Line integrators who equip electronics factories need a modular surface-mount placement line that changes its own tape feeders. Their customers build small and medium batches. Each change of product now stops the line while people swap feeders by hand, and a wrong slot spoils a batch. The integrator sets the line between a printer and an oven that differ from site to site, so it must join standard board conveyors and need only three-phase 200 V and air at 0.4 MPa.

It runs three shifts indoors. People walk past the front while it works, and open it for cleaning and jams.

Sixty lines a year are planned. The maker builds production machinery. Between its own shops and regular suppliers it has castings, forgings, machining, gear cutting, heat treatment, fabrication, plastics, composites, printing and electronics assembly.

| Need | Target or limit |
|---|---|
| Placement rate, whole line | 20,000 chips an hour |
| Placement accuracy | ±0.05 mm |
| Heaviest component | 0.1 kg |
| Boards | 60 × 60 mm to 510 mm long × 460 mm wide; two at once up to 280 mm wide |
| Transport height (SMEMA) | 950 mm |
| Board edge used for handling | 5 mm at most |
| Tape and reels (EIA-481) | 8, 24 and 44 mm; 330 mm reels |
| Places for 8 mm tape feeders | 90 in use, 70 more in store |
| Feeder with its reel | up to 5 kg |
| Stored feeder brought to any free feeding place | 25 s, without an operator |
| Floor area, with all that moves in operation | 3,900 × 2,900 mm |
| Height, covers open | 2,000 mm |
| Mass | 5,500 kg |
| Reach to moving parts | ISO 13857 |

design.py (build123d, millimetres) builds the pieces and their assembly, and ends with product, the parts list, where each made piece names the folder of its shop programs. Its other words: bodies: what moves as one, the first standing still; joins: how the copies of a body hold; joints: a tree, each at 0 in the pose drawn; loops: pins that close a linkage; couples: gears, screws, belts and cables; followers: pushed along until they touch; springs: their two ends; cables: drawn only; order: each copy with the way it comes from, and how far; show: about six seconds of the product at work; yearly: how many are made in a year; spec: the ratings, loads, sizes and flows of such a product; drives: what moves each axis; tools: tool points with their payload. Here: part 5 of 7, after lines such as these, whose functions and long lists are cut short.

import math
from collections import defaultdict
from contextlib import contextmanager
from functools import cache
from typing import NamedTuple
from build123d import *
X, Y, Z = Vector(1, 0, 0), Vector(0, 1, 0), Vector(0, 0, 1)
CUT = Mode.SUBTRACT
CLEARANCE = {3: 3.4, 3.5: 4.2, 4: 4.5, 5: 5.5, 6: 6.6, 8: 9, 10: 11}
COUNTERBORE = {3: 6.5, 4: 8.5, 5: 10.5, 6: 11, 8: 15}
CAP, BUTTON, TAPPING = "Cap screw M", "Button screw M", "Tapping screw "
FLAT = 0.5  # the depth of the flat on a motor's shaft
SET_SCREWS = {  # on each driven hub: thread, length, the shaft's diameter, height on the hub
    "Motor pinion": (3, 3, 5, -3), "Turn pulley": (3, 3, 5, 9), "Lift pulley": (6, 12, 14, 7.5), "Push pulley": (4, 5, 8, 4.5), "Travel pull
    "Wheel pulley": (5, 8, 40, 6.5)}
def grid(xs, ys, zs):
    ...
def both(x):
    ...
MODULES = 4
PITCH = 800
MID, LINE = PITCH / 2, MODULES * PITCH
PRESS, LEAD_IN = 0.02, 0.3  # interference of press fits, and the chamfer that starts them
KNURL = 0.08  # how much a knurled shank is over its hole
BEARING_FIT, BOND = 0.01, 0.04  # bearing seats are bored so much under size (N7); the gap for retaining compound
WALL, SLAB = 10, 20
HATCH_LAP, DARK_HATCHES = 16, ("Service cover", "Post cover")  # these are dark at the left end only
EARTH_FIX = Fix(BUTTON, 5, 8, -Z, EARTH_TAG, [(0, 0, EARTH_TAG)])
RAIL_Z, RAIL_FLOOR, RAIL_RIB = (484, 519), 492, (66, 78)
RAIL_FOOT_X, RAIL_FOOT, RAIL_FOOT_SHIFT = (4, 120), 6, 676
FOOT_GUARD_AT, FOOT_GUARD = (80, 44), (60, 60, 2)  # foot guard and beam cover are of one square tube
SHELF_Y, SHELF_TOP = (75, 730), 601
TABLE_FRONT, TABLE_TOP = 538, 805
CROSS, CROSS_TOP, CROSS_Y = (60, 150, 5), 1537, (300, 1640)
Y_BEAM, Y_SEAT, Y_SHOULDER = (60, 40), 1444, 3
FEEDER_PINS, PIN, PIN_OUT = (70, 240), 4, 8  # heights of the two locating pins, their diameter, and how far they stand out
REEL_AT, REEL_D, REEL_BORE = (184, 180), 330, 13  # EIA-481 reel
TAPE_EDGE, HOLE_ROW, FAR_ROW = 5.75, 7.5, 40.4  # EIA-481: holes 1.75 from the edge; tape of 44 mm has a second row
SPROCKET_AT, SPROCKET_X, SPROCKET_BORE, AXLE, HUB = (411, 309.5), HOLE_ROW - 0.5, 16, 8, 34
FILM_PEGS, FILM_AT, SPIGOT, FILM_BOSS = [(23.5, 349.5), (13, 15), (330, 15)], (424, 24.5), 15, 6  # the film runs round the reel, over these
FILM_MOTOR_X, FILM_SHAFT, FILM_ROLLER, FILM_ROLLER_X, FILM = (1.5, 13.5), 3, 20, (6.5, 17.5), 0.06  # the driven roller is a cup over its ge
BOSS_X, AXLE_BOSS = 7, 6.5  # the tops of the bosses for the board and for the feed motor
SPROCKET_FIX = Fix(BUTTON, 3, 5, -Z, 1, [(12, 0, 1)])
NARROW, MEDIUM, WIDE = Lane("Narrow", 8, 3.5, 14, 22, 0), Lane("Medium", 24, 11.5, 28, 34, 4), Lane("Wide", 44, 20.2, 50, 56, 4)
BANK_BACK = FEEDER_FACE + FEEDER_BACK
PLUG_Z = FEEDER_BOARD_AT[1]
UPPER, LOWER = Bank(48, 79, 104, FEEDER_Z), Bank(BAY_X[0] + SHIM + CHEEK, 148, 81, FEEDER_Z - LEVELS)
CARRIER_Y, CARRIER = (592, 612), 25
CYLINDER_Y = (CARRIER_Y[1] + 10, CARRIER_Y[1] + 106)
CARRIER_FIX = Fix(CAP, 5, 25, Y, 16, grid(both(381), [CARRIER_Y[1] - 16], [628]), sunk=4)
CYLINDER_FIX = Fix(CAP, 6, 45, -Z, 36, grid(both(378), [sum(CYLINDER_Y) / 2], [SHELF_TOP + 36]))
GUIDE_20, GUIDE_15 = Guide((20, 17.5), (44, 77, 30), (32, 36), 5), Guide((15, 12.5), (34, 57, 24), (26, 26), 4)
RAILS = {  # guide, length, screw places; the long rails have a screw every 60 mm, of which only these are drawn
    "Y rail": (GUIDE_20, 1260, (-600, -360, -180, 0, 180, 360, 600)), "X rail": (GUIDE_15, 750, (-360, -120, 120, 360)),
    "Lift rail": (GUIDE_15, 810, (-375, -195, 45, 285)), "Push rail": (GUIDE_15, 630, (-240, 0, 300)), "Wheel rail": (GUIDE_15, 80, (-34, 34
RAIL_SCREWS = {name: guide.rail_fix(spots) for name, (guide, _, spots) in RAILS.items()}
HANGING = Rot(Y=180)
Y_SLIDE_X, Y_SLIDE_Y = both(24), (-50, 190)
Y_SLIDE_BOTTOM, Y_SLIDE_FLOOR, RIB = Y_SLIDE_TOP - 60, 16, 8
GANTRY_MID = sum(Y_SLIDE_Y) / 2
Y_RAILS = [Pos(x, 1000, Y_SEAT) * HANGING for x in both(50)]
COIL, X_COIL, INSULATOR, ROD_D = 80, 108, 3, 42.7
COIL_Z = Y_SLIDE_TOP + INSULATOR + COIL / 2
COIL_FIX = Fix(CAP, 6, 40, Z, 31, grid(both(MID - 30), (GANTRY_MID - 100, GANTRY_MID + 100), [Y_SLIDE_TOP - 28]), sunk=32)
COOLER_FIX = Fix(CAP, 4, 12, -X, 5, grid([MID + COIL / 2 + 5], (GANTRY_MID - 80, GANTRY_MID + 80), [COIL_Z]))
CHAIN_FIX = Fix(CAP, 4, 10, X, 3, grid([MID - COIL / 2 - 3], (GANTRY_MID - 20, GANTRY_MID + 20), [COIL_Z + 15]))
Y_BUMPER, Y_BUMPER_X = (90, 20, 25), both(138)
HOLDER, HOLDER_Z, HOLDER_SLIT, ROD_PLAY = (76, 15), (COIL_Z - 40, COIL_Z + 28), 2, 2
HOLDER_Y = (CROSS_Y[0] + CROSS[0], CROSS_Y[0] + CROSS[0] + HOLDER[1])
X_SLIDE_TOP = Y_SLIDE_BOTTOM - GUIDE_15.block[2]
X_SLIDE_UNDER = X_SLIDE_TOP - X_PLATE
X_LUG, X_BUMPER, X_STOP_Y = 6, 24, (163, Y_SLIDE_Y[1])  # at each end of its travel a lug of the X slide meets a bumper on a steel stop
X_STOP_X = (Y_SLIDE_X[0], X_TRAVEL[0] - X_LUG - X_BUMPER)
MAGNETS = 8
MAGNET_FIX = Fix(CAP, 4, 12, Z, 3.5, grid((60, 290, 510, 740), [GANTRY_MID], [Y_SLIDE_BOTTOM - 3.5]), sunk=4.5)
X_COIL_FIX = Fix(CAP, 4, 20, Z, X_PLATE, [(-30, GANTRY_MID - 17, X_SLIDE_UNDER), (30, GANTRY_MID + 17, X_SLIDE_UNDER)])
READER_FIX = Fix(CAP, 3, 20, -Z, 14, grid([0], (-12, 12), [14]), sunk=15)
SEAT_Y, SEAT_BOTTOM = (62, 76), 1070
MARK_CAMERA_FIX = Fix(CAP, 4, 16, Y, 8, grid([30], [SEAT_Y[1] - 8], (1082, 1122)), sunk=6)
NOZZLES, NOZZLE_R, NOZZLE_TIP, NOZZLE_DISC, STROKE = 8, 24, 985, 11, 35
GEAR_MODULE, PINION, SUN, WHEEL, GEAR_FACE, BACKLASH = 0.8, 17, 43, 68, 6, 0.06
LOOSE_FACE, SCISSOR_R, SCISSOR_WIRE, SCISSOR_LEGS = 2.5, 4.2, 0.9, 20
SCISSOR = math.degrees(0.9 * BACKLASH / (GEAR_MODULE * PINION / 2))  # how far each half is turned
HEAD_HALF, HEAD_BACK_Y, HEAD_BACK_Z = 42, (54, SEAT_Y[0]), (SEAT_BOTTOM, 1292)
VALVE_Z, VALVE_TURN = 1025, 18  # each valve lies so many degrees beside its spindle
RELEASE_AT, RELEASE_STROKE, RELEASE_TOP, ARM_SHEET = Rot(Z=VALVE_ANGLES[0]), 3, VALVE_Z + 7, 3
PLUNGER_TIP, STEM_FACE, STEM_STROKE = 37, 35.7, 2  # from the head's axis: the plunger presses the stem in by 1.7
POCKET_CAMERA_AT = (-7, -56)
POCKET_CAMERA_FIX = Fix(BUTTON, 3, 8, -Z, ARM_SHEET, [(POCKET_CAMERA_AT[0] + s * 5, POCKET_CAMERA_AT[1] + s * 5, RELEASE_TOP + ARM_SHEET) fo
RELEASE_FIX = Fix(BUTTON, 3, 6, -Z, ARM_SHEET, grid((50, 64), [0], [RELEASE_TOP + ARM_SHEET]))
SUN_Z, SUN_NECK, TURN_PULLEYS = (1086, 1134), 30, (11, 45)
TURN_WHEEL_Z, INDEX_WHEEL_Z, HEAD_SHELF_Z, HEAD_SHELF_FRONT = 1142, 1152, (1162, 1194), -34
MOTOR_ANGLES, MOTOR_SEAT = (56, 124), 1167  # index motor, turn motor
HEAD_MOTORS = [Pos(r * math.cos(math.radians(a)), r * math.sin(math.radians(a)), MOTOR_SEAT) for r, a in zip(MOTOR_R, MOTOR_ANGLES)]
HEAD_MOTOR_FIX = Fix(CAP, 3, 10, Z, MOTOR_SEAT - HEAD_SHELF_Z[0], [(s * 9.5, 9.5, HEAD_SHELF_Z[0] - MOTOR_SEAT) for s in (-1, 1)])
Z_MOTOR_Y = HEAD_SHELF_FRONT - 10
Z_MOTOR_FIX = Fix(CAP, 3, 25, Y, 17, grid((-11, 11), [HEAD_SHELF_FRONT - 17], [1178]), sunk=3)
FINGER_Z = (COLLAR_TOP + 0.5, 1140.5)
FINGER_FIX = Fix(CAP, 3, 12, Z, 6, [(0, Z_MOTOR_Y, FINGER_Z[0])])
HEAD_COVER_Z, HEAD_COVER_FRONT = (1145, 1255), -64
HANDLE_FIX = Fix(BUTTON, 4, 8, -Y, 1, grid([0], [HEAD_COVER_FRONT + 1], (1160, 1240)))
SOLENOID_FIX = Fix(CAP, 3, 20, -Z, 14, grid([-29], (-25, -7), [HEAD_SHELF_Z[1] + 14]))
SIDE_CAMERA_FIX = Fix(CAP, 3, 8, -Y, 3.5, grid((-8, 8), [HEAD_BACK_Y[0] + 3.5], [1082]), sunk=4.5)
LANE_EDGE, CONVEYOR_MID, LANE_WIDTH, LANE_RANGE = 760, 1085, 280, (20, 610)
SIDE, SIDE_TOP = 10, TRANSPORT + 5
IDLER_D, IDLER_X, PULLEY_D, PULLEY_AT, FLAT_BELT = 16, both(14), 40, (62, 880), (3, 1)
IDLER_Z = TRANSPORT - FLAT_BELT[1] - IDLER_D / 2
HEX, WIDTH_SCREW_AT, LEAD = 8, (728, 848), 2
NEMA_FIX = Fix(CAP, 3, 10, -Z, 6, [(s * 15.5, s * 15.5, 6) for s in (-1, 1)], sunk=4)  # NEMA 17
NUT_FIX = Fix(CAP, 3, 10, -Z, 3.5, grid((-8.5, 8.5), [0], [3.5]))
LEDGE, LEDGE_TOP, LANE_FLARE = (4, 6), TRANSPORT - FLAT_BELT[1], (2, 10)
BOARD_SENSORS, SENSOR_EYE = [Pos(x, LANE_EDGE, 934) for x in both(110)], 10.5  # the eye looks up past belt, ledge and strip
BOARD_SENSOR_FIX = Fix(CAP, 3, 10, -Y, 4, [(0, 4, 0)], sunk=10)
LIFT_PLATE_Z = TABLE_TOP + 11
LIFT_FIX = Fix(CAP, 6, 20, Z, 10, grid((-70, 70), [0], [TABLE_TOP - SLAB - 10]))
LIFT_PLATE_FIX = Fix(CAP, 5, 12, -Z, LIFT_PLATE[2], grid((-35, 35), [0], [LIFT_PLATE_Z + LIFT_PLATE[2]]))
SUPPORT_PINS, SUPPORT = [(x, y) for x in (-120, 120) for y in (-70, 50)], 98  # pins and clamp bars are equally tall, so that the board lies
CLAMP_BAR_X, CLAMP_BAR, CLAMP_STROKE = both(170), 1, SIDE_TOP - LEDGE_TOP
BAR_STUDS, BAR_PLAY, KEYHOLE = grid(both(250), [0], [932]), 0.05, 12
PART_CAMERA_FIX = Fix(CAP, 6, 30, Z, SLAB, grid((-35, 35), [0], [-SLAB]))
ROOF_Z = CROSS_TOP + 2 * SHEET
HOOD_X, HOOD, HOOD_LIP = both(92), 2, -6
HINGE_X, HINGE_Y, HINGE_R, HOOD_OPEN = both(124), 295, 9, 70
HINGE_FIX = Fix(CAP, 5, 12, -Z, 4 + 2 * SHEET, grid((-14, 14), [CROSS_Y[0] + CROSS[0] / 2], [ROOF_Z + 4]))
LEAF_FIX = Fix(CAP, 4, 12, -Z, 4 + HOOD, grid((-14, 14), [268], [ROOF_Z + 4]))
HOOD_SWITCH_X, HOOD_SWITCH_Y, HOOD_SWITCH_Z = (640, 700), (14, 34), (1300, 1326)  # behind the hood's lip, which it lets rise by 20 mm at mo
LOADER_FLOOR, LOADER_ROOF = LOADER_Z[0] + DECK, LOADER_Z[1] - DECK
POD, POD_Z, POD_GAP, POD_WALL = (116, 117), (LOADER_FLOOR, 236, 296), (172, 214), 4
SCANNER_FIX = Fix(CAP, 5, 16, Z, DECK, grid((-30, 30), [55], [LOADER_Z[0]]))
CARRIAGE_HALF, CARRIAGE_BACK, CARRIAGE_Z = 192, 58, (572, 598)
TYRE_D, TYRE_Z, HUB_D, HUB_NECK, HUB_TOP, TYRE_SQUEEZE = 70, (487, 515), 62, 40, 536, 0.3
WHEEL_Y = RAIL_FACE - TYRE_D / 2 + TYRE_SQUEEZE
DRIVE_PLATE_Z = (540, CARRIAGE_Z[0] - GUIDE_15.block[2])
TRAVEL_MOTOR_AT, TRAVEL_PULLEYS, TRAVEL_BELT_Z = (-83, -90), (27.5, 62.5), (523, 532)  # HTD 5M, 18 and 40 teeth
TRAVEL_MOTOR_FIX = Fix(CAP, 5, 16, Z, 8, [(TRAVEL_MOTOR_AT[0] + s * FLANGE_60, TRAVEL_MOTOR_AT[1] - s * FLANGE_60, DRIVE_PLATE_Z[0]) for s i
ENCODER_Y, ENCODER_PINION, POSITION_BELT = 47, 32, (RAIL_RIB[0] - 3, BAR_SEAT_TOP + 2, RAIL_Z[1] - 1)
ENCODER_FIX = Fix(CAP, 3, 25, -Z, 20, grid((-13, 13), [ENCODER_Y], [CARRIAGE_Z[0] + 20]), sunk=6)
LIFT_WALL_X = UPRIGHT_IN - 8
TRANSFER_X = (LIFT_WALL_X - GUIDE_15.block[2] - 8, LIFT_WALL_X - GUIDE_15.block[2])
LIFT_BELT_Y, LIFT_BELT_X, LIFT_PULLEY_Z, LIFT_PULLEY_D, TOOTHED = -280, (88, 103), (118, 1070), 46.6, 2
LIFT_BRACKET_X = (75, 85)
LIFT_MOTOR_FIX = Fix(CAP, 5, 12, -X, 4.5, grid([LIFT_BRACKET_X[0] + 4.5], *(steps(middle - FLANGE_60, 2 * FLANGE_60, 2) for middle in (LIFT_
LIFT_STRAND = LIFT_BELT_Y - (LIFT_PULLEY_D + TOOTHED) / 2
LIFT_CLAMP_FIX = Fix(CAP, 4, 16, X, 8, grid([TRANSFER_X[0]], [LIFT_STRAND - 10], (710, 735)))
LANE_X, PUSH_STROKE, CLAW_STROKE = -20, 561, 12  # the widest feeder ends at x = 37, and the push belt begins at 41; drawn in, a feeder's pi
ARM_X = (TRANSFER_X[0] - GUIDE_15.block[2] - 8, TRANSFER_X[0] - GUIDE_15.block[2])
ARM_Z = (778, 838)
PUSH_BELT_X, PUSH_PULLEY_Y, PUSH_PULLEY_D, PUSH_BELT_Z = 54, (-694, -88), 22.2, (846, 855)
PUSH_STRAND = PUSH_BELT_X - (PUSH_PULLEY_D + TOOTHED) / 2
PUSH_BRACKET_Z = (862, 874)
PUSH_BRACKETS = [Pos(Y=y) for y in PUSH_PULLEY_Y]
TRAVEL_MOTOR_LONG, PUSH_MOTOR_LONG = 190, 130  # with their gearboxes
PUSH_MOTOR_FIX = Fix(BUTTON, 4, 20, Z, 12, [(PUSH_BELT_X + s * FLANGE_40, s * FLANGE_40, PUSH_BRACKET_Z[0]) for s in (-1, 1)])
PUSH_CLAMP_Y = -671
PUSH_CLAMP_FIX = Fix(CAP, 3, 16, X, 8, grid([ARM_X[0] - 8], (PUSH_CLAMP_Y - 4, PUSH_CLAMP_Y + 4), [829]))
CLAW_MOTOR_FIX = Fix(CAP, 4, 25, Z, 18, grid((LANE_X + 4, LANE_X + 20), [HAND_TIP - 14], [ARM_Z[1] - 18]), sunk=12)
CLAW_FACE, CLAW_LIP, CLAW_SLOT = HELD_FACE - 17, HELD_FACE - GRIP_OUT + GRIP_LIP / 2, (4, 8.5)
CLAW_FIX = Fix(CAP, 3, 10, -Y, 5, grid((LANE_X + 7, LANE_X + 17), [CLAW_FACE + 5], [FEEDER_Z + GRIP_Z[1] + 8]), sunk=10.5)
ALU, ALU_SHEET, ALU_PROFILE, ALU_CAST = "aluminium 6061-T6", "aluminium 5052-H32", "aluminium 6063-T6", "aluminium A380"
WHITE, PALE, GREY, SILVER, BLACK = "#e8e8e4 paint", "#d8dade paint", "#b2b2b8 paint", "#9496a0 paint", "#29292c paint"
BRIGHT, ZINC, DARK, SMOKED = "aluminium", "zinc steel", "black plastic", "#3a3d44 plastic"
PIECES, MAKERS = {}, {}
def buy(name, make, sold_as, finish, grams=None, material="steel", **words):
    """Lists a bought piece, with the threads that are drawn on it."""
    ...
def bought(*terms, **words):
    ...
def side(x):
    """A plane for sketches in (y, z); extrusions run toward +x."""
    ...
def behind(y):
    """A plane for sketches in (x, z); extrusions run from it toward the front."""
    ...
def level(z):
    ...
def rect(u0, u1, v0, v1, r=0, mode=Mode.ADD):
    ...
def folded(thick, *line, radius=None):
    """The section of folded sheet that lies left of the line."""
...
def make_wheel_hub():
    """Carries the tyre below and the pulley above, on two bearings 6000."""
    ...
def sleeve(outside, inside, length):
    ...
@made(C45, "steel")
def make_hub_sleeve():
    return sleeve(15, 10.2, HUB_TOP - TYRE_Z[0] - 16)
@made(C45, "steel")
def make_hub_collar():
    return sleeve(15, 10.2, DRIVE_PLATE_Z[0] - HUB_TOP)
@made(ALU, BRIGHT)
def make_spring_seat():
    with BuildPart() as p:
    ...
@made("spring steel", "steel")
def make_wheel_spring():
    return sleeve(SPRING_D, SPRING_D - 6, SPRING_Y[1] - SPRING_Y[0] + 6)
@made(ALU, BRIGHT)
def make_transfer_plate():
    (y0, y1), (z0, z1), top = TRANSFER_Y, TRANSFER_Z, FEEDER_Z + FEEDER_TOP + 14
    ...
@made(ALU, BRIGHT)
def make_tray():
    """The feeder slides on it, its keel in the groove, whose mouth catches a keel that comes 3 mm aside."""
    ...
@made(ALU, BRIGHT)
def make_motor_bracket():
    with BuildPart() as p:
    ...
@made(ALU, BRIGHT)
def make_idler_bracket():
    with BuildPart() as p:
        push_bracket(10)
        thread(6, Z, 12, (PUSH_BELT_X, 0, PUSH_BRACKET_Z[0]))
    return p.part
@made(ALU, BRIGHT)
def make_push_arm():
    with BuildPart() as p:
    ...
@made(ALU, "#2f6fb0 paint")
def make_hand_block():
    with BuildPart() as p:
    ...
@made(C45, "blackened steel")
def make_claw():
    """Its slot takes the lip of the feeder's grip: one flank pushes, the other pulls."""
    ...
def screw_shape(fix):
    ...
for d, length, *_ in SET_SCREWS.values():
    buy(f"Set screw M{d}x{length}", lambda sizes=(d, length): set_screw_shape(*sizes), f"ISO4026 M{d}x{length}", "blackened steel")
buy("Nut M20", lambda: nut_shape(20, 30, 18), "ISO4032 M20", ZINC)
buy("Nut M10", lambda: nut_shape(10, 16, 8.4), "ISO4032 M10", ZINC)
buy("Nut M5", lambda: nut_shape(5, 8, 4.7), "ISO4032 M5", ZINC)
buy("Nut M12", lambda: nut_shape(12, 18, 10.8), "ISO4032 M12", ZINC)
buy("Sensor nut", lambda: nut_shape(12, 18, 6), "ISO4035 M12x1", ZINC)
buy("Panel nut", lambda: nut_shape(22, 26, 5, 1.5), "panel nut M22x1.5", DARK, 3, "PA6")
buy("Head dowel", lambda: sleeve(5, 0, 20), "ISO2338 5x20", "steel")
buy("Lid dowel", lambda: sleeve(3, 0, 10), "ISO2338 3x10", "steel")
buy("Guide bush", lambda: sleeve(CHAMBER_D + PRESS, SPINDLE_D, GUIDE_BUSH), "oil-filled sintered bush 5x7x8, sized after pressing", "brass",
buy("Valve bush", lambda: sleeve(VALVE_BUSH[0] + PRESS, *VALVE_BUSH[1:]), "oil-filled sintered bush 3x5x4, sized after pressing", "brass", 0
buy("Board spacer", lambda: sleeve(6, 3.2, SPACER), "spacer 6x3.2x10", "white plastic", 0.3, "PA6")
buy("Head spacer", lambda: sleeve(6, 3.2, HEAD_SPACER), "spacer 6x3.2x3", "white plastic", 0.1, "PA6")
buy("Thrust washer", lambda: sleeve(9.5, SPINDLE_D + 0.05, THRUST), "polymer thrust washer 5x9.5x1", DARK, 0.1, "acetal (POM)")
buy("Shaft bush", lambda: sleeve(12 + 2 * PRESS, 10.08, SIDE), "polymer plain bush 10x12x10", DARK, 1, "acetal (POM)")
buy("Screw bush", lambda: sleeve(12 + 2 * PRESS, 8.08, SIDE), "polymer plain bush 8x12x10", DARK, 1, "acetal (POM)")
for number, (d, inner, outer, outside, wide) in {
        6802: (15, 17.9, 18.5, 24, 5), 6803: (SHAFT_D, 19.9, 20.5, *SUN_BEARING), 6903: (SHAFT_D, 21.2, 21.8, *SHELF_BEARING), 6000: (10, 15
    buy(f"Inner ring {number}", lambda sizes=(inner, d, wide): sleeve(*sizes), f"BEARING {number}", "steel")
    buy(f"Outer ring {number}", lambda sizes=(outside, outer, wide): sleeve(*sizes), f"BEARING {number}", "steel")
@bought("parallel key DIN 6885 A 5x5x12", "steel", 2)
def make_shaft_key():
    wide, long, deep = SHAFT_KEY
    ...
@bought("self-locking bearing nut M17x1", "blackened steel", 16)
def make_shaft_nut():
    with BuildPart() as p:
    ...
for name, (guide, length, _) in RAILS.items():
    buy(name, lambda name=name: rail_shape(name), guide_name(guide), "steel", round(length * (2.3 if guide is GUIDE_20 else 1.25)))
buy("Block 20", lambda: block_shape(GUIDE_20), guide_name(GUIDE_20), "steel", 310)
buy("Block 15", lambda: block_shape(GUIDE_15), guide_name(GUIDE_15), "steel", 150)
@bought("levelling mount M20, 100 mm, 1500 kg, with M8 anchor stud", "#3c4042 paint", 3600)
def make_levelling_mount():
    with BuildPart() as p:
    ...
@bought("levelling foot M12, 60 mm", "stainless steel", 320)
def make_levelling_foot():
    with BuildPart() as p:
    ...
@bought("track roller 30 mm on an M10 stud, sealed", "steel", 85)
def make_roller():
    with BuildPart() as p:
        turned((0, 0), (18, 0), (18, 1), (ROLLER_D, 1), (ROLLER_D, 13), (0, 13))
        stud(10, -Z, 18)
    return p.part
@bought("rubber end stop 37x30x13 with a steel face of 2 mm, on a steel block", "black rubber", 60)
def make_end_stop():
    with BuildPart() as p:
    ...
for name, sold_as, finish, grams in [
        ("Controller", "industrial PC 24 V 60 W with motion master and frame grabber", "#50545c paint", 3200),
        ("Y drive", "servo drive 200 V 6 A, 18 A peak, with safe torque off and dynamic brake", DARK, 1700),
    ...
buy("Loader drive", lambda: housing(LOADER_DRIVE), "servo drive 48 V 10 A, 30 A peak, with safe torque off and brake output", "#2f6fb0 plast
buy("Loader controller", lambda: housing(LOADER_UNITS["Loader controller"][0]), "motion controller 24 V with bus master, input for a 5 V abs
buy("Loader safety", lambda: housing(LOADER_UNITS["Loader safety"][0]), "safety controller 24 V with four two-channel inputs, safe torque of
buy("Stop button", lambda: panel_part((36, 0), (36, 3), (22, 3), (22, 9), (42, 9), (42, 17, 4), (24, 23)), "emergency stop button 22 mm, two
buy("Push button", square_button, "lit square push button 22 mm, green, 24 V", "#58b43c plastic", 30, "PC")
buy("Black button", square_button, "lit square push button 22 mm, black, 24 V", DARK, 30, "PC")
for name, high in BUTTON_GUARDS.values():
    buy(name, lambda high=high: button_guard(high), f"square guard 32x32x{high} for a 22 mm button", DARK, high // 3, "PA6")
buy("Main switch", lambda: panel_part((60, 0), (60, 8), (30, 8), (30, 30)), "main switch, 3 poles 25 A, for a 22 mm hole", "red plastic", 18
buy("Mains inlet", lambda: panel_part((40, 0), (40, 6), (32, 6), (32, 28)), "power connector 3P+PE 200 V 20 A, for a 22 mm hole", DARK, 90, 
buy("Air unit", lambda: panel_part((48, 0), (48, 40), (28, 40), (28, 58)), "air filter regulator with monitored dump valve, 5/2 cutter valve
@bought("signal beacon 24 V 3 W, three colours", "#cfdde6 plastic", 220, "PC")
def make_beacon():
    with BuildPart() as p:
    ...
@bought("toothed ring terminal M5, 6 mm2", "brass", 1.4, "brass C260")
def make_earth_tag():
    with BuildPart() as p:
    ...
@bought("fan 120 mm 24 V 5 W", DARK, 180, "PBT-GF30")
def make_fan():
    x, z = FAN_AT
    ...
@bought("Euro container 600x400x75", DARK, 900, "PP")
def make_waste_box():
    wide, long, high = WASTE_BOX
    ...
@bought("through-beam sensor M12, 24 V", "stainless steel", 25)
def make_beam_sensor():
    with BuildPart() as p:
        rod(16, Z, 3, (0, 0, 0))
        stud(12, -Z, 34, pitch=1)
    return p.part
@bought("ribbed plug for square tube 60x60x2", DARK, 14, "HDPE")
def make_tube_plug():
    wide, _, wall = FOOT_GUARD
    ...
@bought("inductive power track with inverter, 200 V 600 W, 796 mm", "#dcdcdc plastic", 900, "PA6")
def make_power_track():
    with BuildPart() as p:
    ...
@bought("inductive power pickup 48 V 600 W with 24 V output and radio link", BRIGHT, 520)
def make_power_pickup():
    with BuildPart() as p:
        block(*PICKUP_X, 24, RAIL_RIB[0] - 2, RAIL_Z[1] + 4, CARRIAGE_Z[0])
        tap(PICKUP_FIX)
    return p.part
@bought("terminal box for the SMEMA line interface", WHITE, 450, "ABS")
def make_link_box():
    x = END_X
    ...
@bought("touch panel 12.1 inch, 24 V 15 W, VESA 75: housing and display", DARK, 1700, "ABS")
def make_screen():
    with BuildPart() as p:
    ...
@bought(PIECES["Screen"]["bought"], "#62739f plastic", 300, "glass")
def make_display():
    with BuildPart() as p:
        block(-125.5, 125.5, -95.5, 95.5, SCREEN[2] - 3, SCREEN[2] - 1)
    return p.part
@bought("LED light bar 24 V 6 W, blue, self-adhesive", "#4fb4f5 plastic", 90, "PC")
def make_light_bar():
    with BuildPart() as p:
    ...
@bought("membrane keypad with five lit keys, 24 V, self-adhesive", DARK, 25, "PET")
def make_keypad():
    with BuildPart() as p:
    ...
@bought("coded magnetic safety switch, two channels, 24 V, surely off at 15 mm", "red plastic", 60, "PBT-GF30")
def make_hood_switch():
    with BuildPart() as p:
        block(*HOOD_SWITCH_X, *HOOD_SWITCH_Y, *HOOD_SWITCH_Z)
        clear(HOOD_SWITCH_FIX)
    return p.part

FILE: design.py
buy("Switch magnet", lambda: plain_block(HOOD_SWITCH_X[0] + 14, HOOD_SWITCH_X[1] - 18, HOOD_LIP + HOOD, HOOD_SWITCH_Y[0] - 4, HOOD_SWITCH_Z[0] + 2, HOOD_SWITCH_Z[1] - 2), "coded magnet for the safety switch", "red plastic", 15, "PBT-GF30")
buy("Cable bush", lambda: sleeve(25 - BOND, 23, CROSS[0]), "cable conduit 25x1, 60 long", DARK, 5, "PA6")


@bought("push-in cable bush 6 mm for a 10 mm hole, 16 long", "black rubber", 1, "rubber")
def make_lead_bush():
    with BuildPart() as p:
        turned((6, -RAIL_FOOT - WALL), (10.1, -RAIL_FOOT - WALL), (10.1, 0), (13, 0), (13, 1.5), (6, 1.5))
    return p.part


@bought("rubber grommet 6 mm for a 10 mm hole", "black rubber", 0.5, "rubber")
def make_small_grommet():
    wall = FOOT_GUARD[2]
    with BuildPart() as p:
        turned((6, -wall - 1.5), (12, -wall - 1.5), (12, -wall), (10, -wall), (10, 0), (12, 0), (12, 1.5), (6, 1.5))
    return p.part


@bought("rubber grommet 10 mm for a 16 mm hole", "black rubber", 2, "rubber")
def make_grommet():
    with BuildPart() as p:
        turned((10, -HOOD - 2), (18, -HOOD - 2), (18, -HOOD), (16, -HOOD), (16, 0), (18, 0), (18, 2), (10, 2))
    return p.part


HINGE = "counterbalance hinge, 8 N m of spring and 4 N m of friction, with stops at 0 and 70 degrees"


@bought(HINGE, BLACK, 160)
def make_hinge_base():
    with BuildPart() as p:
        block(-24, 24, HINGE_Y + 10, 345, ROOF_Z, ROOF_Z + 4)
        for x in (-24, 10):
            rod(2 * HINGE_R, X, 14, (x, HINGE_Y, ROOF_Z + HINGE_R))
            block(x, x + 14, HINGE_Y + 2, HINGE_Y + 11, ROOF_Z, ROOF_Z + 4)
        rod(8, X, 48, (-24, HINGE_Y, ROOF_Z + HINGE_R))
        clear(HINGE_FIX)
    return p.part


@bought(HINGE, BLACK, 70)
def make_hinge_leaf():
    with BuildPart() as p:
        block(-24, 24, 256, HINGE_Y - 10, ROOF_Z, ROOF_Z + 4)
        block(-9.95, 9.95, HINGE_Y - 11, HINGE_Y - 2, ROOF_Z, ROOF_Z + 4)
        rod(2 * HINGE_R, X, 19.9, (-9.95, HINGE_Y, ROOF_Z + HINGE_R))
        with Locations(Pos(0, HINGE_Y, ROOF_Z + HINGE_R) * Rot(X=HOOD_OPEN)):
            block(-9.95, 9.95, 0, 17, 4 - HINGE_R, 1)  # the stop
        bore(8.05, X, 48, (-24, HINGE_Y, ROOF_Z + HINGE_R))
        clear(LEAF_FIX)
    return p.part


@bought("safety laser scanner 270 degrees, 24 V 4 W", "#2c2c2e plastic", 800, "PC")
def make_scanner():
    with BuildPart() as p:
        with BuildSketch(level(LOADER_FLOOR)):
            rect(-49, 49, 6, 104, 24)
        extrude(amount=POD_GAP[0] - LOADER_FLOOR)
        with Locations((0, 55, POD_GAP[0])):
            Cylinder(25, 12, align=(Align.CENTER, Align.CENTER, Align.MIN))
        with Locations((0, 55, POD_GAP[0] + 12)):
            Cone(25, 45, 36, align=(Align.CENTER, Align.CENTER, Align.MIN))
        pocket(behind(8), 4, -14, 14, 138, 152)
        tap(SCANNER_FIX)
    return p.part


def socket_strip(bank):
    with BuildPart() as p:
        block(*both(bank.left), BANK_BACK, BANK_BACK + 9, bank.z + PLUG_Z - 10, bank.z + PLUG_Z + 10)
        block(*both(bank.first), BANK_BACK, BANK_BACK + 6, bank.z + PLUG_Z - 6, bank.z + PLUG_Z + 6, CUT)
        for wide, deep in ((CLEARANCE[3], 9), (COUNTERBORE[3], bank.socket_fix.sunk)):  # slotted holes
            with BuildSketch(behind(BANK_BACK + deep)), Locations(*((x, z) for x, _, z in bank.socket_fix.points)):
                SlotOverall(wide + 2, wide)
            extrude(amount=deep, mode=CUT)
    return p.part


buy("Upper socket strip", lambda: socket_strip(UPPER), "bus contact strip, 4 poles 24 V 10 A, 704 mm", DARK, 160, "PBT-GF30")
buy("Lower socket strip", lambda: socket_strip(LOWER), "bus contact strip, 4 poles 24 V 10 A, 534 mm", DARK, 120, "PBT-GF30")


# ================================================================ Bought: motors
def motor_case(square, length, shaft, fix, pilot=None):
    """A motor whose flange lies on z = 0 and whose shaft points to +z; the encoder's cap is at the far end."""
    with BuildPart() as p:
        with BuildSketch():
            RectangleRounded(square, square, 4)
        extrude(amount=-0.8 * length)
        rod(0.85 * square, -Z, length, (0, 0, 0))
        if pilot:
            rod(pilot - 0.05, Z, 2, (0, 0, 0))
        bore(shaft + 0.06, -Z, 0.7 * length + 2, (0, 0, 2))
        tap(fix)
    return p.part


def motor_shaft(d, length, out, flat=0):
    with BuildPart() as p:
        rod(d, Z, 0.7 * length - 0.05 + out, (0, 0, 0.05 - 0.7 * length))
        if flat:
            block(-d, flat - d / 2, -d, d, 4, out, CUT)
    return p.part


def servo(name, sold_as, grams, place, fix, square, length, shaft, out, pilot):
    """Lists a motor's case and shaft; fix holds its screws where the motor stands at place."""
    shaft_grams = round(0.006 * shaft ** 2 * (0.7 * length + out))
    buy(f"{name} motor", lambda: motor_case(square, length, shaft, fix.at(place.inverse()), pilot), sold_as, DARK, grams - shaft_grams)
    buy(f"{name} motor shaft", lambda: motor_shaft(shaft - 0.01, length, out, FLAT - 0.005), sold_as, "steel", shaft_grams)


TRAVEL_MOTOR = Pos(*TRAVEL_MOTOR_AT, DRIVE_PLATE_Z[1]) * HANGING
LIFT_MOTOR = Pos(LIFT_BRACKET_X[0], LIFT_BELT_Y, LIFT_PULLEY_Z[1]) * ACROSS
PUSH_MOTOR = Pos(PUSH_BELT_X, PUSH_PULLEY_Y[0], PUSH_BRACKET_Z[1]) * HANGING
servo("Head", "servo motor 25 mm 24 V 30 W, 0.095 N m, with absolute multi-turn encoder", 170, HANGING, HEAD_MOTOR_FIX, 25, 70, 5, MOTOR_SEAT - TURN_WHEEL_Z, 14)
servo("Travel", "servo motor 60 mm 48 V 400 W, 1.27 N m, with brake, encoder and planetary gearbox 7:1", 2600, TRAVEL_MOTOR, TRAVEL_MOTOR_FIX, 60, TRAVEL_MOTOR_LONG, 14, 26, 50)
servo("Lift", "servo motor 60 mm 48 V 200 W, 0.64 N m, with brake, absolute multi-turn encoder and planetary gearbox 10:1", 2300, LIFT_MOTOR, LIFT_MOTOR_FIX, 60, 175, 14, 30, 50)
servo("Push", "servo motor 40 mm 48 V 100 W, 0.32 N m, with absolute multi-turn encoder and planetary gearbox 5:1", 850, PUSH_MOTOR, PUSH_MOTOR_FIX.at(PUSH_BRACKETS[0]), 40, PUSH_MOTOR_LONG, 8, 30, 30)
BELT_STEPPER = "stepper motor NEMA 17 24 V 0.45 N m with hollow hexagon shaft and clamping collar"
WIDTH_STEPPER = "closed-loop stepper motor NEMA 17 24 V 0.3 N m with absolute multi-turn encoder, lead screw Tr8x2 and nut"
buy("Belt motor", lambda: motor_case(42, 66, 14, NEMA_FIX, 22), BELT_STEPPER, DARK, 380)
buy("Width motor", lambda: motor_case(42, 44, 8, NEMA_FIX, 22), WIDTH_STEPPER, DARK, 260)
buy("Width screw", lambda: motor_shaft(8, 44, 2 * (CONVEYOR_MID - LANE_EDGE) + 2 * SIDE - 1), WIDTH_STEPPER, "steel", 270)


@bought(BELT_STEPPER, "steel", 35)
def make_belt_motor_shaft():
    with BuildPart() as p:
        with BuildSketch():
            Circle(7)
            RegularPolygon((HEX - PRESS) / 2, 6, major_radius=False, mode=CUT)
        extrude(amount=-46.15)
    return p.part


@bought(WIDTH_STEPPER, "brass", 14, "brass C360")
def make_width_nut():
    with BuildPart() as p:
        turned((8.06, -SIDE), (10.4, -SIDE), (10.4, 0), (24, 0), (24, 3.5), (8.06, 3.5))
        clear(NUT_FIX)
    return p.part


SHAFT_MOTOR = "linear shaft motor 200 V, 260 N, 1000 N peak, magnet rod 42.7 mm, with winding sensor"
FLAT_MOTOR = "iron-core linear motor 200 V, 100 N, 300 N peak, with magnet track"
ROD_Y = (HOLDER_Y[0] + ROD_PLAY, CROSS_Y[1] - ROD_PLAY)
buy("Magnet rod", lambda: sleeve(ROD_D, 0, ROD_Y[1] - ROD_Y[0]), SHAFT_MOTOR, "stainless steel", 13500)


@bought(SHAFT_MOTOR, "#3a3a40 paint", 4000)
def make_y_coil():
    with BuildPart() as p:
        block(MID - COIL / 2, MID + COIL / 2, *Y_SLIDE_Y, COIL_Z - COIL / 2, COIL_Z + COIL / 2)
        bore(ROD_D + 1.6, Y, Y_SLIDE_Y[1] - Y_SLIDE_Y[0], (MID, Y_SLIDE_Y[0], COIL_Z))
        tap(COIL_FIX, COOLER_FIX, CHAIN_FIX)
    return p.part


@bought(FLAT_MOTOR, ZINC, 2000)
def make_magnet_track():
    with BuildPart() as p:
        block(*both(36), GANTRY_MID - 25, GANTRY_MID + 25, Y_SLIDE_BOTTOM - MAGNETS, Y_SLIDE_BOTTOM)
        clear(MAGNET_FIX)
    return p.part


@bought(FLAT_MOTOR, "#b0622c plastic", 600)
def make_x_coil():
    with BuildPart() as p:
        block(-X_COIL / 2, X_COIL / 2, GANTRY_MID - 26, GANTRY_MID + 26, X_SLIDE_TOP, Y_SLIDE_BOTTOM - MAGNETS - 0.8)
        tap(X_COIL_FIX)
    return p.part


def plain_block(*sides):
    with BuildPart() as p:
        block(*sides)
    return p.part


def reader(high):
    with BuildPart() as p:
        block(-6, 6, -20, 20, 0, high)
        clear(READER_FIX)
    return p.part


buy("Y reader", lambda: reader(GUIDE_20.block[2] - 1.3), "absolute optical read head 1 micron, 5 V, 29 mm", DARK, 25)
buy("X reader", lambda: reader(GUIDE_15.block[2] - 1.3), "absolute optical read head 1 micron, 5 V, 23 mm", DARK, 20)
buy("Y scale", lambda: plain_block(71, 79, 440, 1560, Y_SEAT - 0.5, Y_SEAT), "self-adhesive tape scale 1120 mm", "brass", 30)
buy("X scale", lambda: plain_block(90, 770, 148, 156, Y_SLIDE_BOTTOM - 0.5, Y_SLIDE_BOTTOM), "self-adhesive tape scale 680 mm", "brass", 20)
buy("Y bumper", lambda: plain_block(*(s * size / 2 for size in Y_BUMPER for s in (-1, 1))), "self-adhesive elastomer bumper 25x20x90", "black rubber", 50, "rubber")
buy("X bumper", lambda: plain_block(X_STOP_X[1], X_STOP_X[1] + X_BUMPER, *X_STOP_Y, X_SLIDE_UNDER, X_SLIDE_UNDER + 20), "self-adhesive elastomer bumper 27x24x20", "black rubber", 15, "rubber")
Z_SERVO = "linear servo motor 24 V, 9 N, 27 N peak, stroke 40, with guide, encoder and force control"
CUTTER_CYLINDER = "flat guided air cylinder, oval piston equal to 40 mm, double-acting, stroke 50"
LIFT_CYLINDER = "guided electric cylinder 24 V, 200 N, stroke 35, self-locking, with absolute encoder and force limit"
CLAW_SLIDE = "electric slide actuator 24 V, 20 N, stroke 12, with end switches"


@bought(Z_SERVO, DARK, 170)
def make_z_motor():
    with BuildPart() as p:
        block(-16, 16, HEAD_SHELF_FRONT - 20, HEAD_SHELF_FRONT, 1150, 1250)
        block(-5.04, 5.04, Z_MOTOR_Y - 4.04, Z_MOTOR_Y + 4.04, 1150, 1246, CUT)
        clear(Z_MOTOR_FIX)
    return p.part


@bought(Z_SERVO, "steel", 55)
def make_z_rod():
    with BuildPart() as p:
        block(-5, 5, Z_MOTOR_Y - 4, Z_MOTOR_Y + 4, FINGER_Z[1], 1246)
        tap(FINGER_FIX)
    return p.part


@bought(CUTTER_CYLINDER, BRIGHT, 900)
def make_cutter_cylinder():
    with BuildPart() as p:
        block(*both(350), *CYLINDER_Y, SHELF_TOP, SHELF_TOP + 36)
        bore(12.06, Y, 92, *grid((*both(362), MID), [CYLINDER_Y[0]], [SHELF_TOP + 18]))
        clear(CYLINDER_FIX)
    return p.part


@bought(CUTTER_CYLINDER, "steel", 600)
def make_cutter_ram():
    with BuildPart() as p:
        block(*both(350), CARRIER_Y[1], CYLINDER_Y[0], SHELF_TOP + 3, SHELF_TOP + 33)
        rod(12, Y, 90, *grid((*both(362), MID), [CYLINDER_Y[0]], [SHELF_TOP + 18]))
        tap(CARRIER_FIX, through=10)
    return p.part


@bought(LIFT_CYLINDER, BRIGHT, 1300)
def make_lift_cylinder():
    under = TABLE_TOP - SLAB
    with BuildPart() as p:
        block(-80, 80, -25, 25, under - 10, under)
        block(-55, 55, -25, 25, under - 120, under)
        bore(14.06, -Z, 80, *grid((-35, 0, 35), [0], [under]))
        clear(LIFT_FIX)
    return p.part


@bought(LIFT_CYLINDER, "steel", 500)
def make_lift_ram():
    with BuildPart() as p:
        block(-50, 50, -20, 20, LIFT_PLATE_Z - 12, LIFT_PLATE_Z)
        rod(14, Z, 100, *grid((-35, 0, 35), [0], [TABLE_TOP - SLAB - 80]))
        tap(LIFT_PLATE_FIX)
    return p.part


@bought(CLAW_SLIDE, "#2f6fb0 plastic", 180)
def make_claw_motor():
    with BuildPart() as p:
        block(LANE_X - 4, LANE_X + 28, CLAW_FACE - 34, CLAW_FACE - 7, ARM_Z[1], 935)
        block(LANE_X + 5.96, LANE_X + 18.04, CLAW_FACE - 14.04, CLAW_FACE - 9.96, 880, 932, CUT)
        block(LANE_X + 8.96, LANE_X + 15.04, CLAW_FACE - 10, CLAW_FACE - 7, 880, 932, CUT)
        tap(CLAW_MOTOR_FIX)
    return p.part


@bought(CLAW_SLIDE, "steel", 50)
def make_claw_table():
    with BuildPart() as p:
        block(LANE_X + 2, LANE_X + 22, CLAW_FACE - 6.96, CLAW_FACE, 880, 920)
        block(LANE_X + 9, LANE_X + 15, CLAW_FACE - 11, CLAW_FACE - 6, 880, 920)
        block(LANE_X + 6, LANE_X + 18, CLAW_FACE - 14, CLAW_FACE - 10, 880, 920)
        tap(CLAW_FIX, through=6.5)
    return p.part


FEED_MOTOR = "hub gear motor 34 mm 24 V, 0.15 N m, with absolute encoder on its output"


@bought(FEED_MOTOR, ZINC, 10)
def make_feed_motor():
    shoulder = AXLE_BOSS - SPROCKET_X
    with BuildPart() as p:
        turned((0, shoulder - 5), (AXLE - BOND, shoulder - 5), (AXLE - BOND, shoulder), (11, shoulder), (11, 11), (0, 11))
    return p.part


def feed_hub(top, ends):
    """The motor's turning case, with a pilot, a peg and a thread for each sprocket."""
    with BuildPart() as p:
        rod(HUB, Z, top - 1, (0, 0, 1))
        for place in ends:
            rod(SPROCKET_BORE - 0.1, Plane(place).z_dir, 1, place.position)
            rod(2, Plane(place).z_dir, 1, (place * Pos(X=-SPROCKET_FIX.points[0][0])).position)
            tap(SPROCKET_FIX.at(place))
        bore(11.06, Z, 11.05, (0, 0, 0))
    return p.part


buy("Feed hub", lambda: feed_hub(12, SPROCKETS[:1]), FEED_MOTOR, "steel", 55)
buy("Wide feed hub", lambda: feed_hub(FAR_ROW, SPROCKETS), FEED_MOTOR, "steel", 120)


FILM_GEAR_MOTOR = "flat gear motor 15x12 mm 24 V, 30 mN m, with knurled 3 mm shaft"


@bought(FILM_GEAR_MOTOR, ZINC, 7)
def make_film_motor():
    with BuildPart() as p:
        rod(SPIGOT - BOND, Z, FILM_MOTOR_X[1] - FILM_MOTOR_X[0], (0, 0, FILM_MOTOR_X[0]))
        bore(FILM_SHAFT + 0.08, -Z, 6, (0, 0, FILM_MOTOR_X[1]))
    return p.part


@bought(FILM_GEAR_MOTOR, "steel", 0.6)
def make_film_motor_shaft():
    with BuildPart() as p:
        rod(FILM_SHAFT + PRESS, -Z, FILM_ROLLER_X[1] - FILM_MOTOR_X[1] + 5.95, (0, 0, FILM_ROLLER_X[1]))
    return p.part


@bought("locating pin 4x18, hardened and ground, with knurled shank and tapered nose", "steel", 1.7)
def make_locating_pin():
    with BuildPart() as p:
        turned((0, -10), (PIN - 0.6, -10), (PIN + KNURL, -8), (PIN + KNURL, 0), (PIN - BOND, 0), (PIN - BOND, PIN_OUT - 4), (PIN - 2, PIN_OUT), (0, PIN_OUT))
    return p.part


def plunger(nose):
    with BuildPart() as p:
        stud(4, Z, 9, (0, 0, 0.3))
        rod(2, -Z, nose, (0, 0, 0.3))
    return p.part


buy("Lock plunger", lambda: plunger(1), "spring plunger M4", "steel", 0.8)
buy("Pressed plunger", lambda: plunger(0.3), "spring plunger M4, its nose pressed in by the loader's tray", "steel", 0.8)


def reel(wide):
    """Wound full"""
    with BuildPart() as p:
        turned((REEL_BORE, 0), (REEL_D, 0), (REEL_D, wide), (REEL_BORE, wide))
    return p.part


def reel_shaft(shoulder):
    with BuildPart() as p:
        turned((0, 0), (REEL_BORE - 0.1, 0), (REEL_BORE - 0.1, shoulder), (20, shoulder), (20, shoulder + 2.5), (0, shoulder + 2.5))
        stud(6, -Z, 9)
    return p.part


for lane in (NARROW, MEDIUM, WIDE):
    wide = lane.reel
    buy(f"Reel shaft {wide}", lambda wide=wide: reel_shaft(wide - 8), f"low-head shoulder screw 13 x {wide - 8}, M6", "steel", wide)
    buy(f"Reel {wide}", lambda wide=wide: reel(wide), f"reel of taped components, EIA-481, 330 x {wide} mm", "#25262a plastic", 32 * wide, "PS", prop=True)


# ================================================================ Bought: head and table
@bought("vacuum nozzle with 0.6 mm ceramic tip, 11 mm disc and a spring clip that holds 3 N", DARK, 1)
def make_nozzle():
    """For chips; the rated 0.1 kg takes a 10 mm pad on the same shank."""
    with BuildPart() as p:
        turned((0.6, 0), (1.2, 0), (1.2, 3), (4, 11), (NOZZLE_DISC, 11), (NOZZLE_DISC, 13), (3 + PRESS, 13), (3 + PRESS, 16), (2.2, 16.5), (0.6, 16.5))
    return p.part


@bought("C-spring for a split gear, wire 0.9, wound up to 20 N mm", "steel", 0.15, "spring steel")
def make_scissor_spring():
    middle, last = LOOSE_FACE - 0.5, -SCISSOR_LEGS - 2 * SCISSOR
    with BuildPart() as p:
        with BuildSketch(Plane.XZ.rotated((0, 0, SCISSOR_LEGS))), Locations((SCISSOR_R, middle)):
            RegularPolygon(SCISSOR_WIRE / 2 - 0.05, 8, major_radius=False, rotation=22.5)  # round wire
        revolve(axis=Axis.Z, revolution_arc=360 + last - SCISSOR_LEGS)
        rod(SCISSOR_WIRE + PRESS, Z, 2.9, leg_spot(SCISSOR_LEGS, middle - 0.45))
        rod(SCISSOR_WIRE + PRESS, -Z, 2.2, leg_spot(last, middle + 0.45))
    return p.part


RELEASE = "push solenoid 30x16x14, 24 V 3 W, 3 N, stroke 3, with return spring and blow-off through its plunger"


@bought(RELEASE, ZINC, 28)
def make_release_solenoid():
    with BuildPart() as p:
        block(42, 72, -8, 8, 2 * VALVE_Z - RELEASE_TOP, RELEASE_TOP)
        bore(4.06, X, 26, (42, 0, VALVE_Z))
        tap(RELEASE_FIX, through=4.5)
    return p.part


@bought(RELEASE, "steel", 3)
def make_release_plunger():
    with BuildPart() as p:
        rod(4, X, 26, (42, 0, VALVE_Z))
        rod(2, -X, 42 - PLUNGER_TIP, (42, 0, VALVE_Z))
        bore(1, X, 31, (PLUNGER_TIP, 0, VALVE_Z))
    return p.part


@bought("rotary vacuum joint, 4 mm", "brass", 20)
def make_rotary_joint():
    with BuildPart() as p:
        turned((2.5, -8), (5 + PRESS, -8), (5 + PRESS, 0), (14, 0), (14, 18), (6, 18), (6, 26), (2.5, 26))
    return p.part


@bought("solenoid vacuum valve 24 V 2 W with pressure sensor", "grey plastic", 30, "PBT-GF30")
def make_solenoid_valve():
    with BuildPart() as p:
        block(-35, -23, -30, -2, HEAD_SHELF_Z[1], HEAD_SHELF_Z[1] + 14)
        block(-35, -23, -21, -11, HEAD_SHELF_Z[1], HEAD_SHELF_Z[1] + 38)
        clear(SOLENOID_FIX)
    return p.part


@bought("side-view camera with prism, 5 V", DARK, 60)
def make_side_camera():
    with BuildPart() as p:
        block(-14, 14, HEAD_BACK_Y[0] - 15, HEAD_BACK_Y[0], NOZZLE_TIP + 1, 1090)
        bore(10, Y, 2, (0, HEAD_BACK_Y[0] - 15, NOZZLE_TIP + 8))
        tap(SIDE_CAMERA_FIX)
    return p.part


@bought("mark camera with lens and ring light, 24 V", DARK, 260)
def make_mark_camera():
    with BuildPart() as p:
        block(12, 48, SEAT_Y[1], SEAT_Y[1] + 40, 1072, 1134)
        rod(26, -Z, 50, (30, SEAT_Y[1] + 22, 1072))
        rod(52, -Z, 16, (30, SEAT_Y[1] + 22, 1022))
        tap(MARK_CAMERA_FIX)
    return p.part


@bought("board camera with lens and ring light, 5 V", DARK, 22)
def make_pocket_camera():
    x, y = POCKET_CAMERA_AT
    with BuildPart() as p:
        block(x - 10, x + 10, y - 10, y + 10, RELEASE_TOP - 18, RELEASE_TOP)
        rod(16, -Z, 30, (x, y, RELEASE_TOP))
        tap(POCKET_CAMERA_FIX)
    return p.part


@bought("part camera with octagonal LED light, 24 V 20 W", DARK, 1900)
def make_part_camera():
    with BuildPart() as p:
        with BuildSketch():
            RegularPolygon(65, 8, major_radius=False, rotation=22.5)
        extrude(amount=140)
        with Locations((0, 0, 120)):
            Cone(28, 56, 40, mode=CUT)
        tap(PART_CAMERA_FIX)
    return p.part


@bought("bow handle 80 mm, M4", DARK, 30, "PA6")
def make_head_handle():
    y = HEAD_COVER_FRONT
    with BuildPart() as p:
        with BuildSketch(side(-6)):
            folded(12, (y, 1166), (y - 20, 1166), (y - 20, 1234), (y, 1234), radius=6)
        extrude(amount=12)
        tap(HANDLE_FIX)
    return p.part


@bought("clamping lever with M6x20 stud", "red plastic", 35)
def make_head_lock():
    with BuildPart() as p:
        rod(14, Z, 22, (0, 0, 0))
        block(0, 40, -4, 4, 15, 21)
        stud(6, -Z, 20)
    return p.part


@bought("flanged idler 16 mm on ball bearings, with M5 stud", "steel", 9)
def make_belt_idler():
    with BuildPart() as p:
        turned((0, 0), (8, 0), (8, 0.4), (IDLER_D, 0.4), (IDLER_D, LEDGE[0]), (IDLER_D + 1.5, LEDGE[0]), (IDLER_D + 1.5, LEDGE[0] + 1), (0, LEDGE[0] + 1))
        stud(5, -Z, 8)
    return p.part


@bought("antistatic elastic flat belt 3x1, endless, fitted with 4% stretch", "#3c8a5a rubber", 8, "rubber")
def make_conveyor_belt():
    with BuildPart() as p:
        with BuildSketch(behind(FLAT_BELT[0] / 2)):
            belt_loop(FLAT_BELT[1], (*PULLEY_AT, PULLEY_D), (IDLER_X[1], IDLER_Z, IDLER_D), (IDLER_X[0], IDLER_Z, IDLER_D))
        extrude(amount=FLAT_BELT[0])
    return p.part


@bought("reflex board sensor 24 V", "#2f4fa0 plastic", 6, "PBT-GF30")
def make_board_sensor():
    with BuildPart() as p:
        block(-12, 12, 0, SENSOR_EYE + 3.5, -6, 8)
        bore(4, -Z, 0.5, (0, SENSOR_EYE, 8))
        clear(BOARD_SENSOR_FIX)
    return p.part

@bought("shoulder stud M4 with a collar 9x4 and a neck 5x1.15", "stainless steel", 4)
def make_bar_stud():
    neck = LEDGE[0] + CLAMP_BAR + 3 * BAR_PLAY
    with BuildPart() as p:
        turned((0, 0), (9, 0), (9, LEDGE[0]), (5, LEDGE[0]), (5, neck), (9, neck), (9, neck + 1.5), (0, neck + 1.5))
        block(-0.5, 0.5, -5, 5, neck + 0.7, neck + 1.5, CUT)
        stud(4, -Z, 8)
    return p.part


@bought("board support pin with magnet foot", "steel", 45)
def make_support_pin():
    with BuildPart() as p:
        turned((0, 0), (20, 0), (20, 14), (6, 16), (6, SUPPORT - 10), (2, SUPPORT), (0, SUPPORT))
    return p.part


# ================================================================ Bought: loader drives
ENCODER = "measuring rack and pinion set with absolute multi-turn encoder 36 mm, 5 V"
buy("Tyre", lambda: sleeve(TYRE_D, HUB_D, TYRE_Z[1] - TYRE_Z[0]), "urethane tyre 70x62x28, 90 Shore A", "#c8782c rubber", 28, "TPU")
buy("Position belt", lambda: plain_block(30, MODULES * PITCH - 30, POSITION_BELT[0], RAIL_RIB[0], *POSITION_BELT[1:]), ENCODER, "black rubber", 35 * MODULES, "rubber")


@bought(ENCODER, DARK, 90)
def make_encoder():
    with BuildPart() as p:
        rod(36, -Z, 50, (0, ENCODER_Y, CARRIAGE_Z[0]))
        bore(6.06, Z, 25, (0, ENCODER_Y, CARRIAGE_Z[0] - 50))
        tap(ENCODER_FIX)
    return p.part


@bought(ENCODER, BRIGHT, 35)
def make_encoder_pinion():
    with BuildPart() as p:
        rod(ENCODER_PINION, Z, POSITION_BELT[2] - POSITION_BELT[1], (0, ENCODER_Y, POSITION_BELT[1]))
        rod(6, Z, CARRIAGE_Z[0] - 25.05 - POSITION_BELT[2], (0, ENCODER_Y, POSITION_BELT[2]))
    return p.part


def belt(plane, wide, *wheels, thick=TOOTHED):
    with BuildPart() as p:
        with BuildSketch(plane):
            belt_loop(thick, *wheels)
        extrude(amount=wide)
    return p.part


def timing_pulley(d, wide, hole, driven=None):
    with BuildPart() as p:
        turned((hole, -2), (d + 4, -2), (d + 4, -0.5), (d, -0.5), (d, wide + 0.5), (d + 4, wide + 0.5), (d + 4, wide + 2), (hole, wide + 2))
        if driven:
            set_screw_hole(driven, d)
    return p.part


@bought("pulley 2GT, 18 teeth, bore 5", BRIGHT, 2.4, ALU)
def make_turn_pulley():
    with BuildPart() as p:
        add(sleeve(TURN_PULLEYS[0], 5, 2 * GEAR_FACE))
        set_screw_hole("Turn pulley", TURN_PULLEYS[0])
    return p.part


@bought("flanged pulley 2GT, 72 teeth, bore 30", BRIGHT, 16, ALU)
def make_turn_wheel():
    d, rim = TURN_PULLEYS[1], TURN_PULLEYS[1] + 3
    with BuildPart() as p:
        turned((SUN_NECK, 0), (d - 3, 0), (d - 3, -0.7), (rim, -0.7), (rim, 0.3), (d, 0.3), (d, GEAR_FACE - 0.3), (rim, GEAR_FACE - 0.3), (rim, GEAR_FACE + 0.7), (d - 3, GEAR_FACE + 0.7),
               (d - 3, GEAR_FACE), (SUN_NECK, GEAR_FACE))
    return p.part


@bought("pulley HTD 5M, 40 teeth, bore 40", BRIGHT, 62, ALU)
def make_wheel_pulley():
    with BuildPart() as p:
        add(sleeve(TRAVEL_PULLEYS[1], HUB_NECK, 13))
        set_screw_hole("Wheel pulley", TRAVEL_PULLEYS[1])
    return p.part


def idler_stud(d, wide, stand, length):
    """The stud of an idler whose belt runs from z = 0 to wide; its shoulder stands that far from the belt."""
    with BuildPart() as p:
        turned((0, -stand), (d + 6, -stand), (d + 6, -2.05), (d, -2.05), (d, wide + 2.05), (d + 6, wide + 2.05), (d + 6, wide + 3.5), (0, wide + 3.5))
        stud(d, -Z, length, (0, 0, -stand))
    return p.part


LIFT_BELT_WIDE, PUSH_BELT_WIDE = LIFT_BELT_X[1] - LIFT_BELT_X[0], PUSH_BELT_Z[1] - PUSH_BELT_Z[0]
LIFT_IDLER, PUSH_IDLER = "idler pulley HTD 5M, 30 teeth, on ball bearings with M10 stud", "idler pulley HTD 3M, 24 teeth, on ball bearings with M6 stud"
buy("Travel belt", lambda: belt(level(TRAVEL_BELT_Z[0]), TRAVEL_BELT_Z[1] - TRAVEL_BELT_Z[0], (*TRAVEL_MOTOR_AT, TRAVEL_PULLEYS[0]), (0, WHEEL_Y, TRAVEL_PULLEYS[1])), "toothed belt HTD 365-5M, 9 wide", "black rubber", 9, "rubber")
buy("Lift belt", lambda: belt(side(LIFT_BELT_X[0]), LIFT_BELT_WIDE, *((LIFT_BELT_Y, z, LIFT_PULLEY_D) for z in LIFT_PULLEY_Z)), "toothed belt HTD 5M, 15 wide", "black rubber", 110, "rubber")
buy("Push belt", lambda: belt(level(PUSH_BELT_Z[0]), PUSH_BELT_WIDE, *((PUSH_BELT_X, y, PUSH_PULLEY_D) for y in PUSH_PULLEY_Y)), "toothed belt HTD 3M, 9 wide", "black rubber", 28, "rubber")
buy("Turn belt", lambda: belt(level(TURN_WHEEL_Z + 0.5), GEAR_FACE - 1, (0, 0, TURN_PULLEYS[1]), (*tuple(HEAD_MOTORS[1].position)[:2], TURN_PULLEYS[0]), thick=1), "toothed belt 168-2GT, 5 wide", "black rubber", 1, "rubber")
buy("Lift pulley", lambda: timing_pulley(LIFT_PULLEY_D, LIFT_BELT_WIDE, 14, "Lift pulley"), "pulley HTD 5M, 30 teeth, bore 14", BRIGHT, 85)
buy("Travel pulley", lambda: timing_pulley(TRAVEL_PULLEYS[0], TRAVEL_BELT_Z[1] - TRAVEL_BELT_Z[0], 14, "Travel pulley"), "pulley HTD 5M, 18 teeth, bore 14", BRIGHT, 18)
buy("Push pulley", lambda: timing_pulley(PUSH_PULLEY_D, PUSH_BELT_WIDE, 8, "Push pulley"), "pulley HTD 3M, 24 teeth, bore 8", BRIGHT, 12)
buy("Lift idler", lambda: timing_pulley(LIFT_PULLEY_D, LIFT_BELT_WIDE, 10.06), LIFT_IDLER, BRIGHT, 95)
buy("Lift idler stud", lambda: idler_stud(10, LIFT_BELT_WIDE, LIFT_WALL_X - LIFT_BELT_X[1], 18), LIFT_IDLER, "steel", 25)
buy("Push idler", lambda: timing_pulley(PUSH_PULLEY_D, PUSH_BELT_WIDE, 6.06), PUSH_IDLER, BRIGHT, 14)
buy("Push idler stud", lambda: idler_stud(6, PUSH_BELT_WIDE, PUSH_BRACKET_Z[0] - PUSH_BELT_Z[1], 10), PUSH_IDLER, "steel", 9)


@bought("toothed belt clamp HTD 5M with tensioning screw", BRIGHT, 55)
def make_lift_clamp():
    with BuildPart() as p:
        block(TRANSFER_X[1], LIFT_BELT_X[1] + 2, LIFT_STRAND - 17, LIFT_STRAND + 7, 700, 745)
        block(LIFT_BELT_X[0] - 0.5, LIFT_BELT_X[1] + 2, LIFT_STRAND - TOOTHED / 2, LIFT_STRAND + TOOTHED / 2, 700, 745, CUT)
        tap(LIFT_CLAMP_FIX)
    return p.part


@bought("toothed belt clamp HTD 3M with tensioning screw", BRIGHT, 14)
def make_push_clamp():
    y0, y1 = PUSH_CLAMP_Y - 8, PUSH_CLAMP_Y + 8
    with BuildPart() as p:
        block(ARM_X[0] - 8, ARM_X[0], y0, y1, 822, ARM_Z[1] + 1)
        block(ARM_X[0] - 8, PUSH_STRAND + 6, y0, y1, ARM_Z[1], PUSH_BELT_Z[1] + 2)
        block(PUSH_STRAND - TOOTHED / 2, PUSH_STRAND + TOOTHED / 2, y0, y1, PUSH_BELT_Z[0] - 0.5, PUSH_BELT_Z[1] + 2, CUT)
        clear(PUSH_CLAMP_FIX)
    return p.part

# The same shapes in a second finish
for name in DARK_HATCHES:
    PIECES[f"Grey {name.lower()}"], MAKERS[f"Grey {name.lower()}"] = {**PIECES[name], "finish": GREY}, MAKERS[name]


# ================================================================ Assembly aids
PLACES, BODIES = defaultdict(list), defaultdict(list, frame=[])
ORDER, JOINS, JOINTS, DRIVES, COUPLES, FOLLOWERS, LOOPS, SPRINGS, TOOLS, CABLES = ([] for _ in range(10))
now = {"origin": Pos(), "body": "frame", "steps": ORDER}
STANDARDS = {CAP: "ISO4762 M", BUTTON: "ISO7380 M", TAPPING: "TAPPING "}
TO_REAR, TO_FRONT, TO_RIGHT, TO_LEFT = Rot(X=-90), Rot(X=90), Rot(Y=90), Rot(Y=-90)  # where a part's z axis then points
END_FOR_END = Pos(PITCH, 2 * Y_RAILS[0].position.Y) * Rot(Z=180)  # about the middle of the top frame


@contextmanager
def using(**changes):
    before = {key: now[key] for key in changes}
    now.update(changes)
    yield
    now.update(before)


def within(place):
    return using(origin=now["origin"] * place)


def spot(*point):
    return [round(v, 3) for v in (now["origin"] * Pos(*point)).position]


def heading(way):
    return [round(v, 5) for v in (now["origin"] * Pos(way)).position - now["origin"].position]


def copies(piece, *places, body=None):
    names = []
    for place in places or [Pos()]:
        PLACES[piece].append(now["origin"] * place)
        names.append(f"{piece}-{len(PLACES[piece])}")
    BODIES[body or now["body"]] += names
    return names


def step(names, way=Z, travel=60):
    """A step of the order; way is the side from which the pieces come, or a list of moves from their place outward."""
    move = {"path": [heading(move) for move in way]} if isinstance(way, list) else {"from": heading(way), "travel": travel}
    now["steps"].append({"put": names, **(move if now["steps"] else {})})


def join(kind, names, *others):
    JOINS.extend([name, other, kind] for name in ([names] if isinstance(names, str) else names) for other in others)


def put(piece, *places, way=Z, travel=60, body=None, **joins):
    """Puts copies of a piece in one step. Further words name a kind of join, and the copy or copies on its other side."""
    names = copies(piece, *places, body=body)
    step(names, way, travel)
    for kind, others in joins.items():
        join(kind, names, *([others] if isinstance(others, str) else others))
    return names if len(names) > 1 else names[0]


def unit(*parts, place=Pos(), way=Z, travel=60):
    """Puts the parts of one bought unit, given as (piece, body)."""
    names = [copies(piece, place, body=body)[0] for piece, body in parts]
    step(names, way, travel)
    return names


def guide(name, place, blocks, way, travel=100):
    """Puts a rail with its blocks, given as (place, body), and screws it down."""
    names = copies(name, place)
    for block_place, body in blocks:
        names += copies(f"Block {RAILS[name][0].rail[0]}", block_place, body=body)
    step(names, way, travel)
    screw(RAIL_SCREWS[name].at(place), then=[way * travel])
    return names


def screw(*fixes, then=()):
    """Drives sets of screws; then: the moves by which they get to their holes in a tight place."""
    for fix in fixes:
        name = f"{fix.kind}{fix.d}x{fix.length}"
        if name not in PIECES:
            buy(name, lambda fix=fix: screw_shape(fix), f"{STANDARDS[fix.kind]}{fix.d}x{fix.length}", ZINC)
        free = fix.length + fix.sunk + 1
        put(name, *(Plane(origin=point, z_dir=-fix.way).location for point in fix.points), way=[-fix.way * free, *then] if then else -fix.way, travel=free)


def put_hub(piece, place, way, body, flat=FLAT):
    """Puts a pinion or pulley on its shaft, and tightens its set screw, which has a locking patch."""
    d, length, shaft, z = SET_SCREWS[piece]
    name = put(piece, place, way=way, body=body)
    seated = place * Pos(shaft / 2 - flat + length, 0, z) * TO_RIGHT
    put(f"Set screw M{d}x{length}", seated, way=Plane(seated).z_dir, travel=length + 12, body=body)
    return name


@contextmanager
def aside(group, way=Z, travel=60):
    """What is put inside is built on a bench, and then put as a whole."""
    inner = []
    with using(steps=inner):
        yield
    now["steps"].append({"group": group, "steps": inner})
    step([f"@{group}"], way, travel)


def joint(name, kind, on, at, axis, span=None, **words):
    """A joint that moves the body of the same name."""
    JOINTS.append({"name": name, "type": kind, "on": on, "moves": name, "at": spot(*at), "axis": heading(axis), **({"range": span} if span else {}), **words})


def drive(name, by, rated, peak, speed, **words):
    DRIVES.append({"joint": name, "by": list(by[:2]), "rated": rated, "peak": peak, "speed": speed, **words})


def couple(follows, driver, *between, **words):
    COUPLES.append({"follows": follows, "drive": driver, "between": list(between), **words})


def bearing(number, place, inner, outer, way, travel=12):
    return unit((f"Inner ring {number}", inner), (f"Outer ring {number}", outer), place=place, way=way, travel=travel)


def panel_mount(piece, place, wall):
    out = Plane(place).z_dir
    name = put(piece, place, way=out, travel=40)
    put("Panel nut", place * Pos(Z=-wall - 5), way=-out, travel=34)
    return name


def wind(piece, place=Pos(), body=None):
    names = copies(piece, place, body=body)
    now["steps"].append({"put": names, "in_place": "wound"})
    return names[0]


def across(x0, x1, width=PITCH):
    """Takes a flat piece that lies between x0 and x1 to the other side."""
    return Pos(X=width - x0 - x1)


def earth_tag(place):
    put("Earth tag", place, way=Plane(place).z_dir, travel=20)
    screw(EARTH_FIX.at(place))
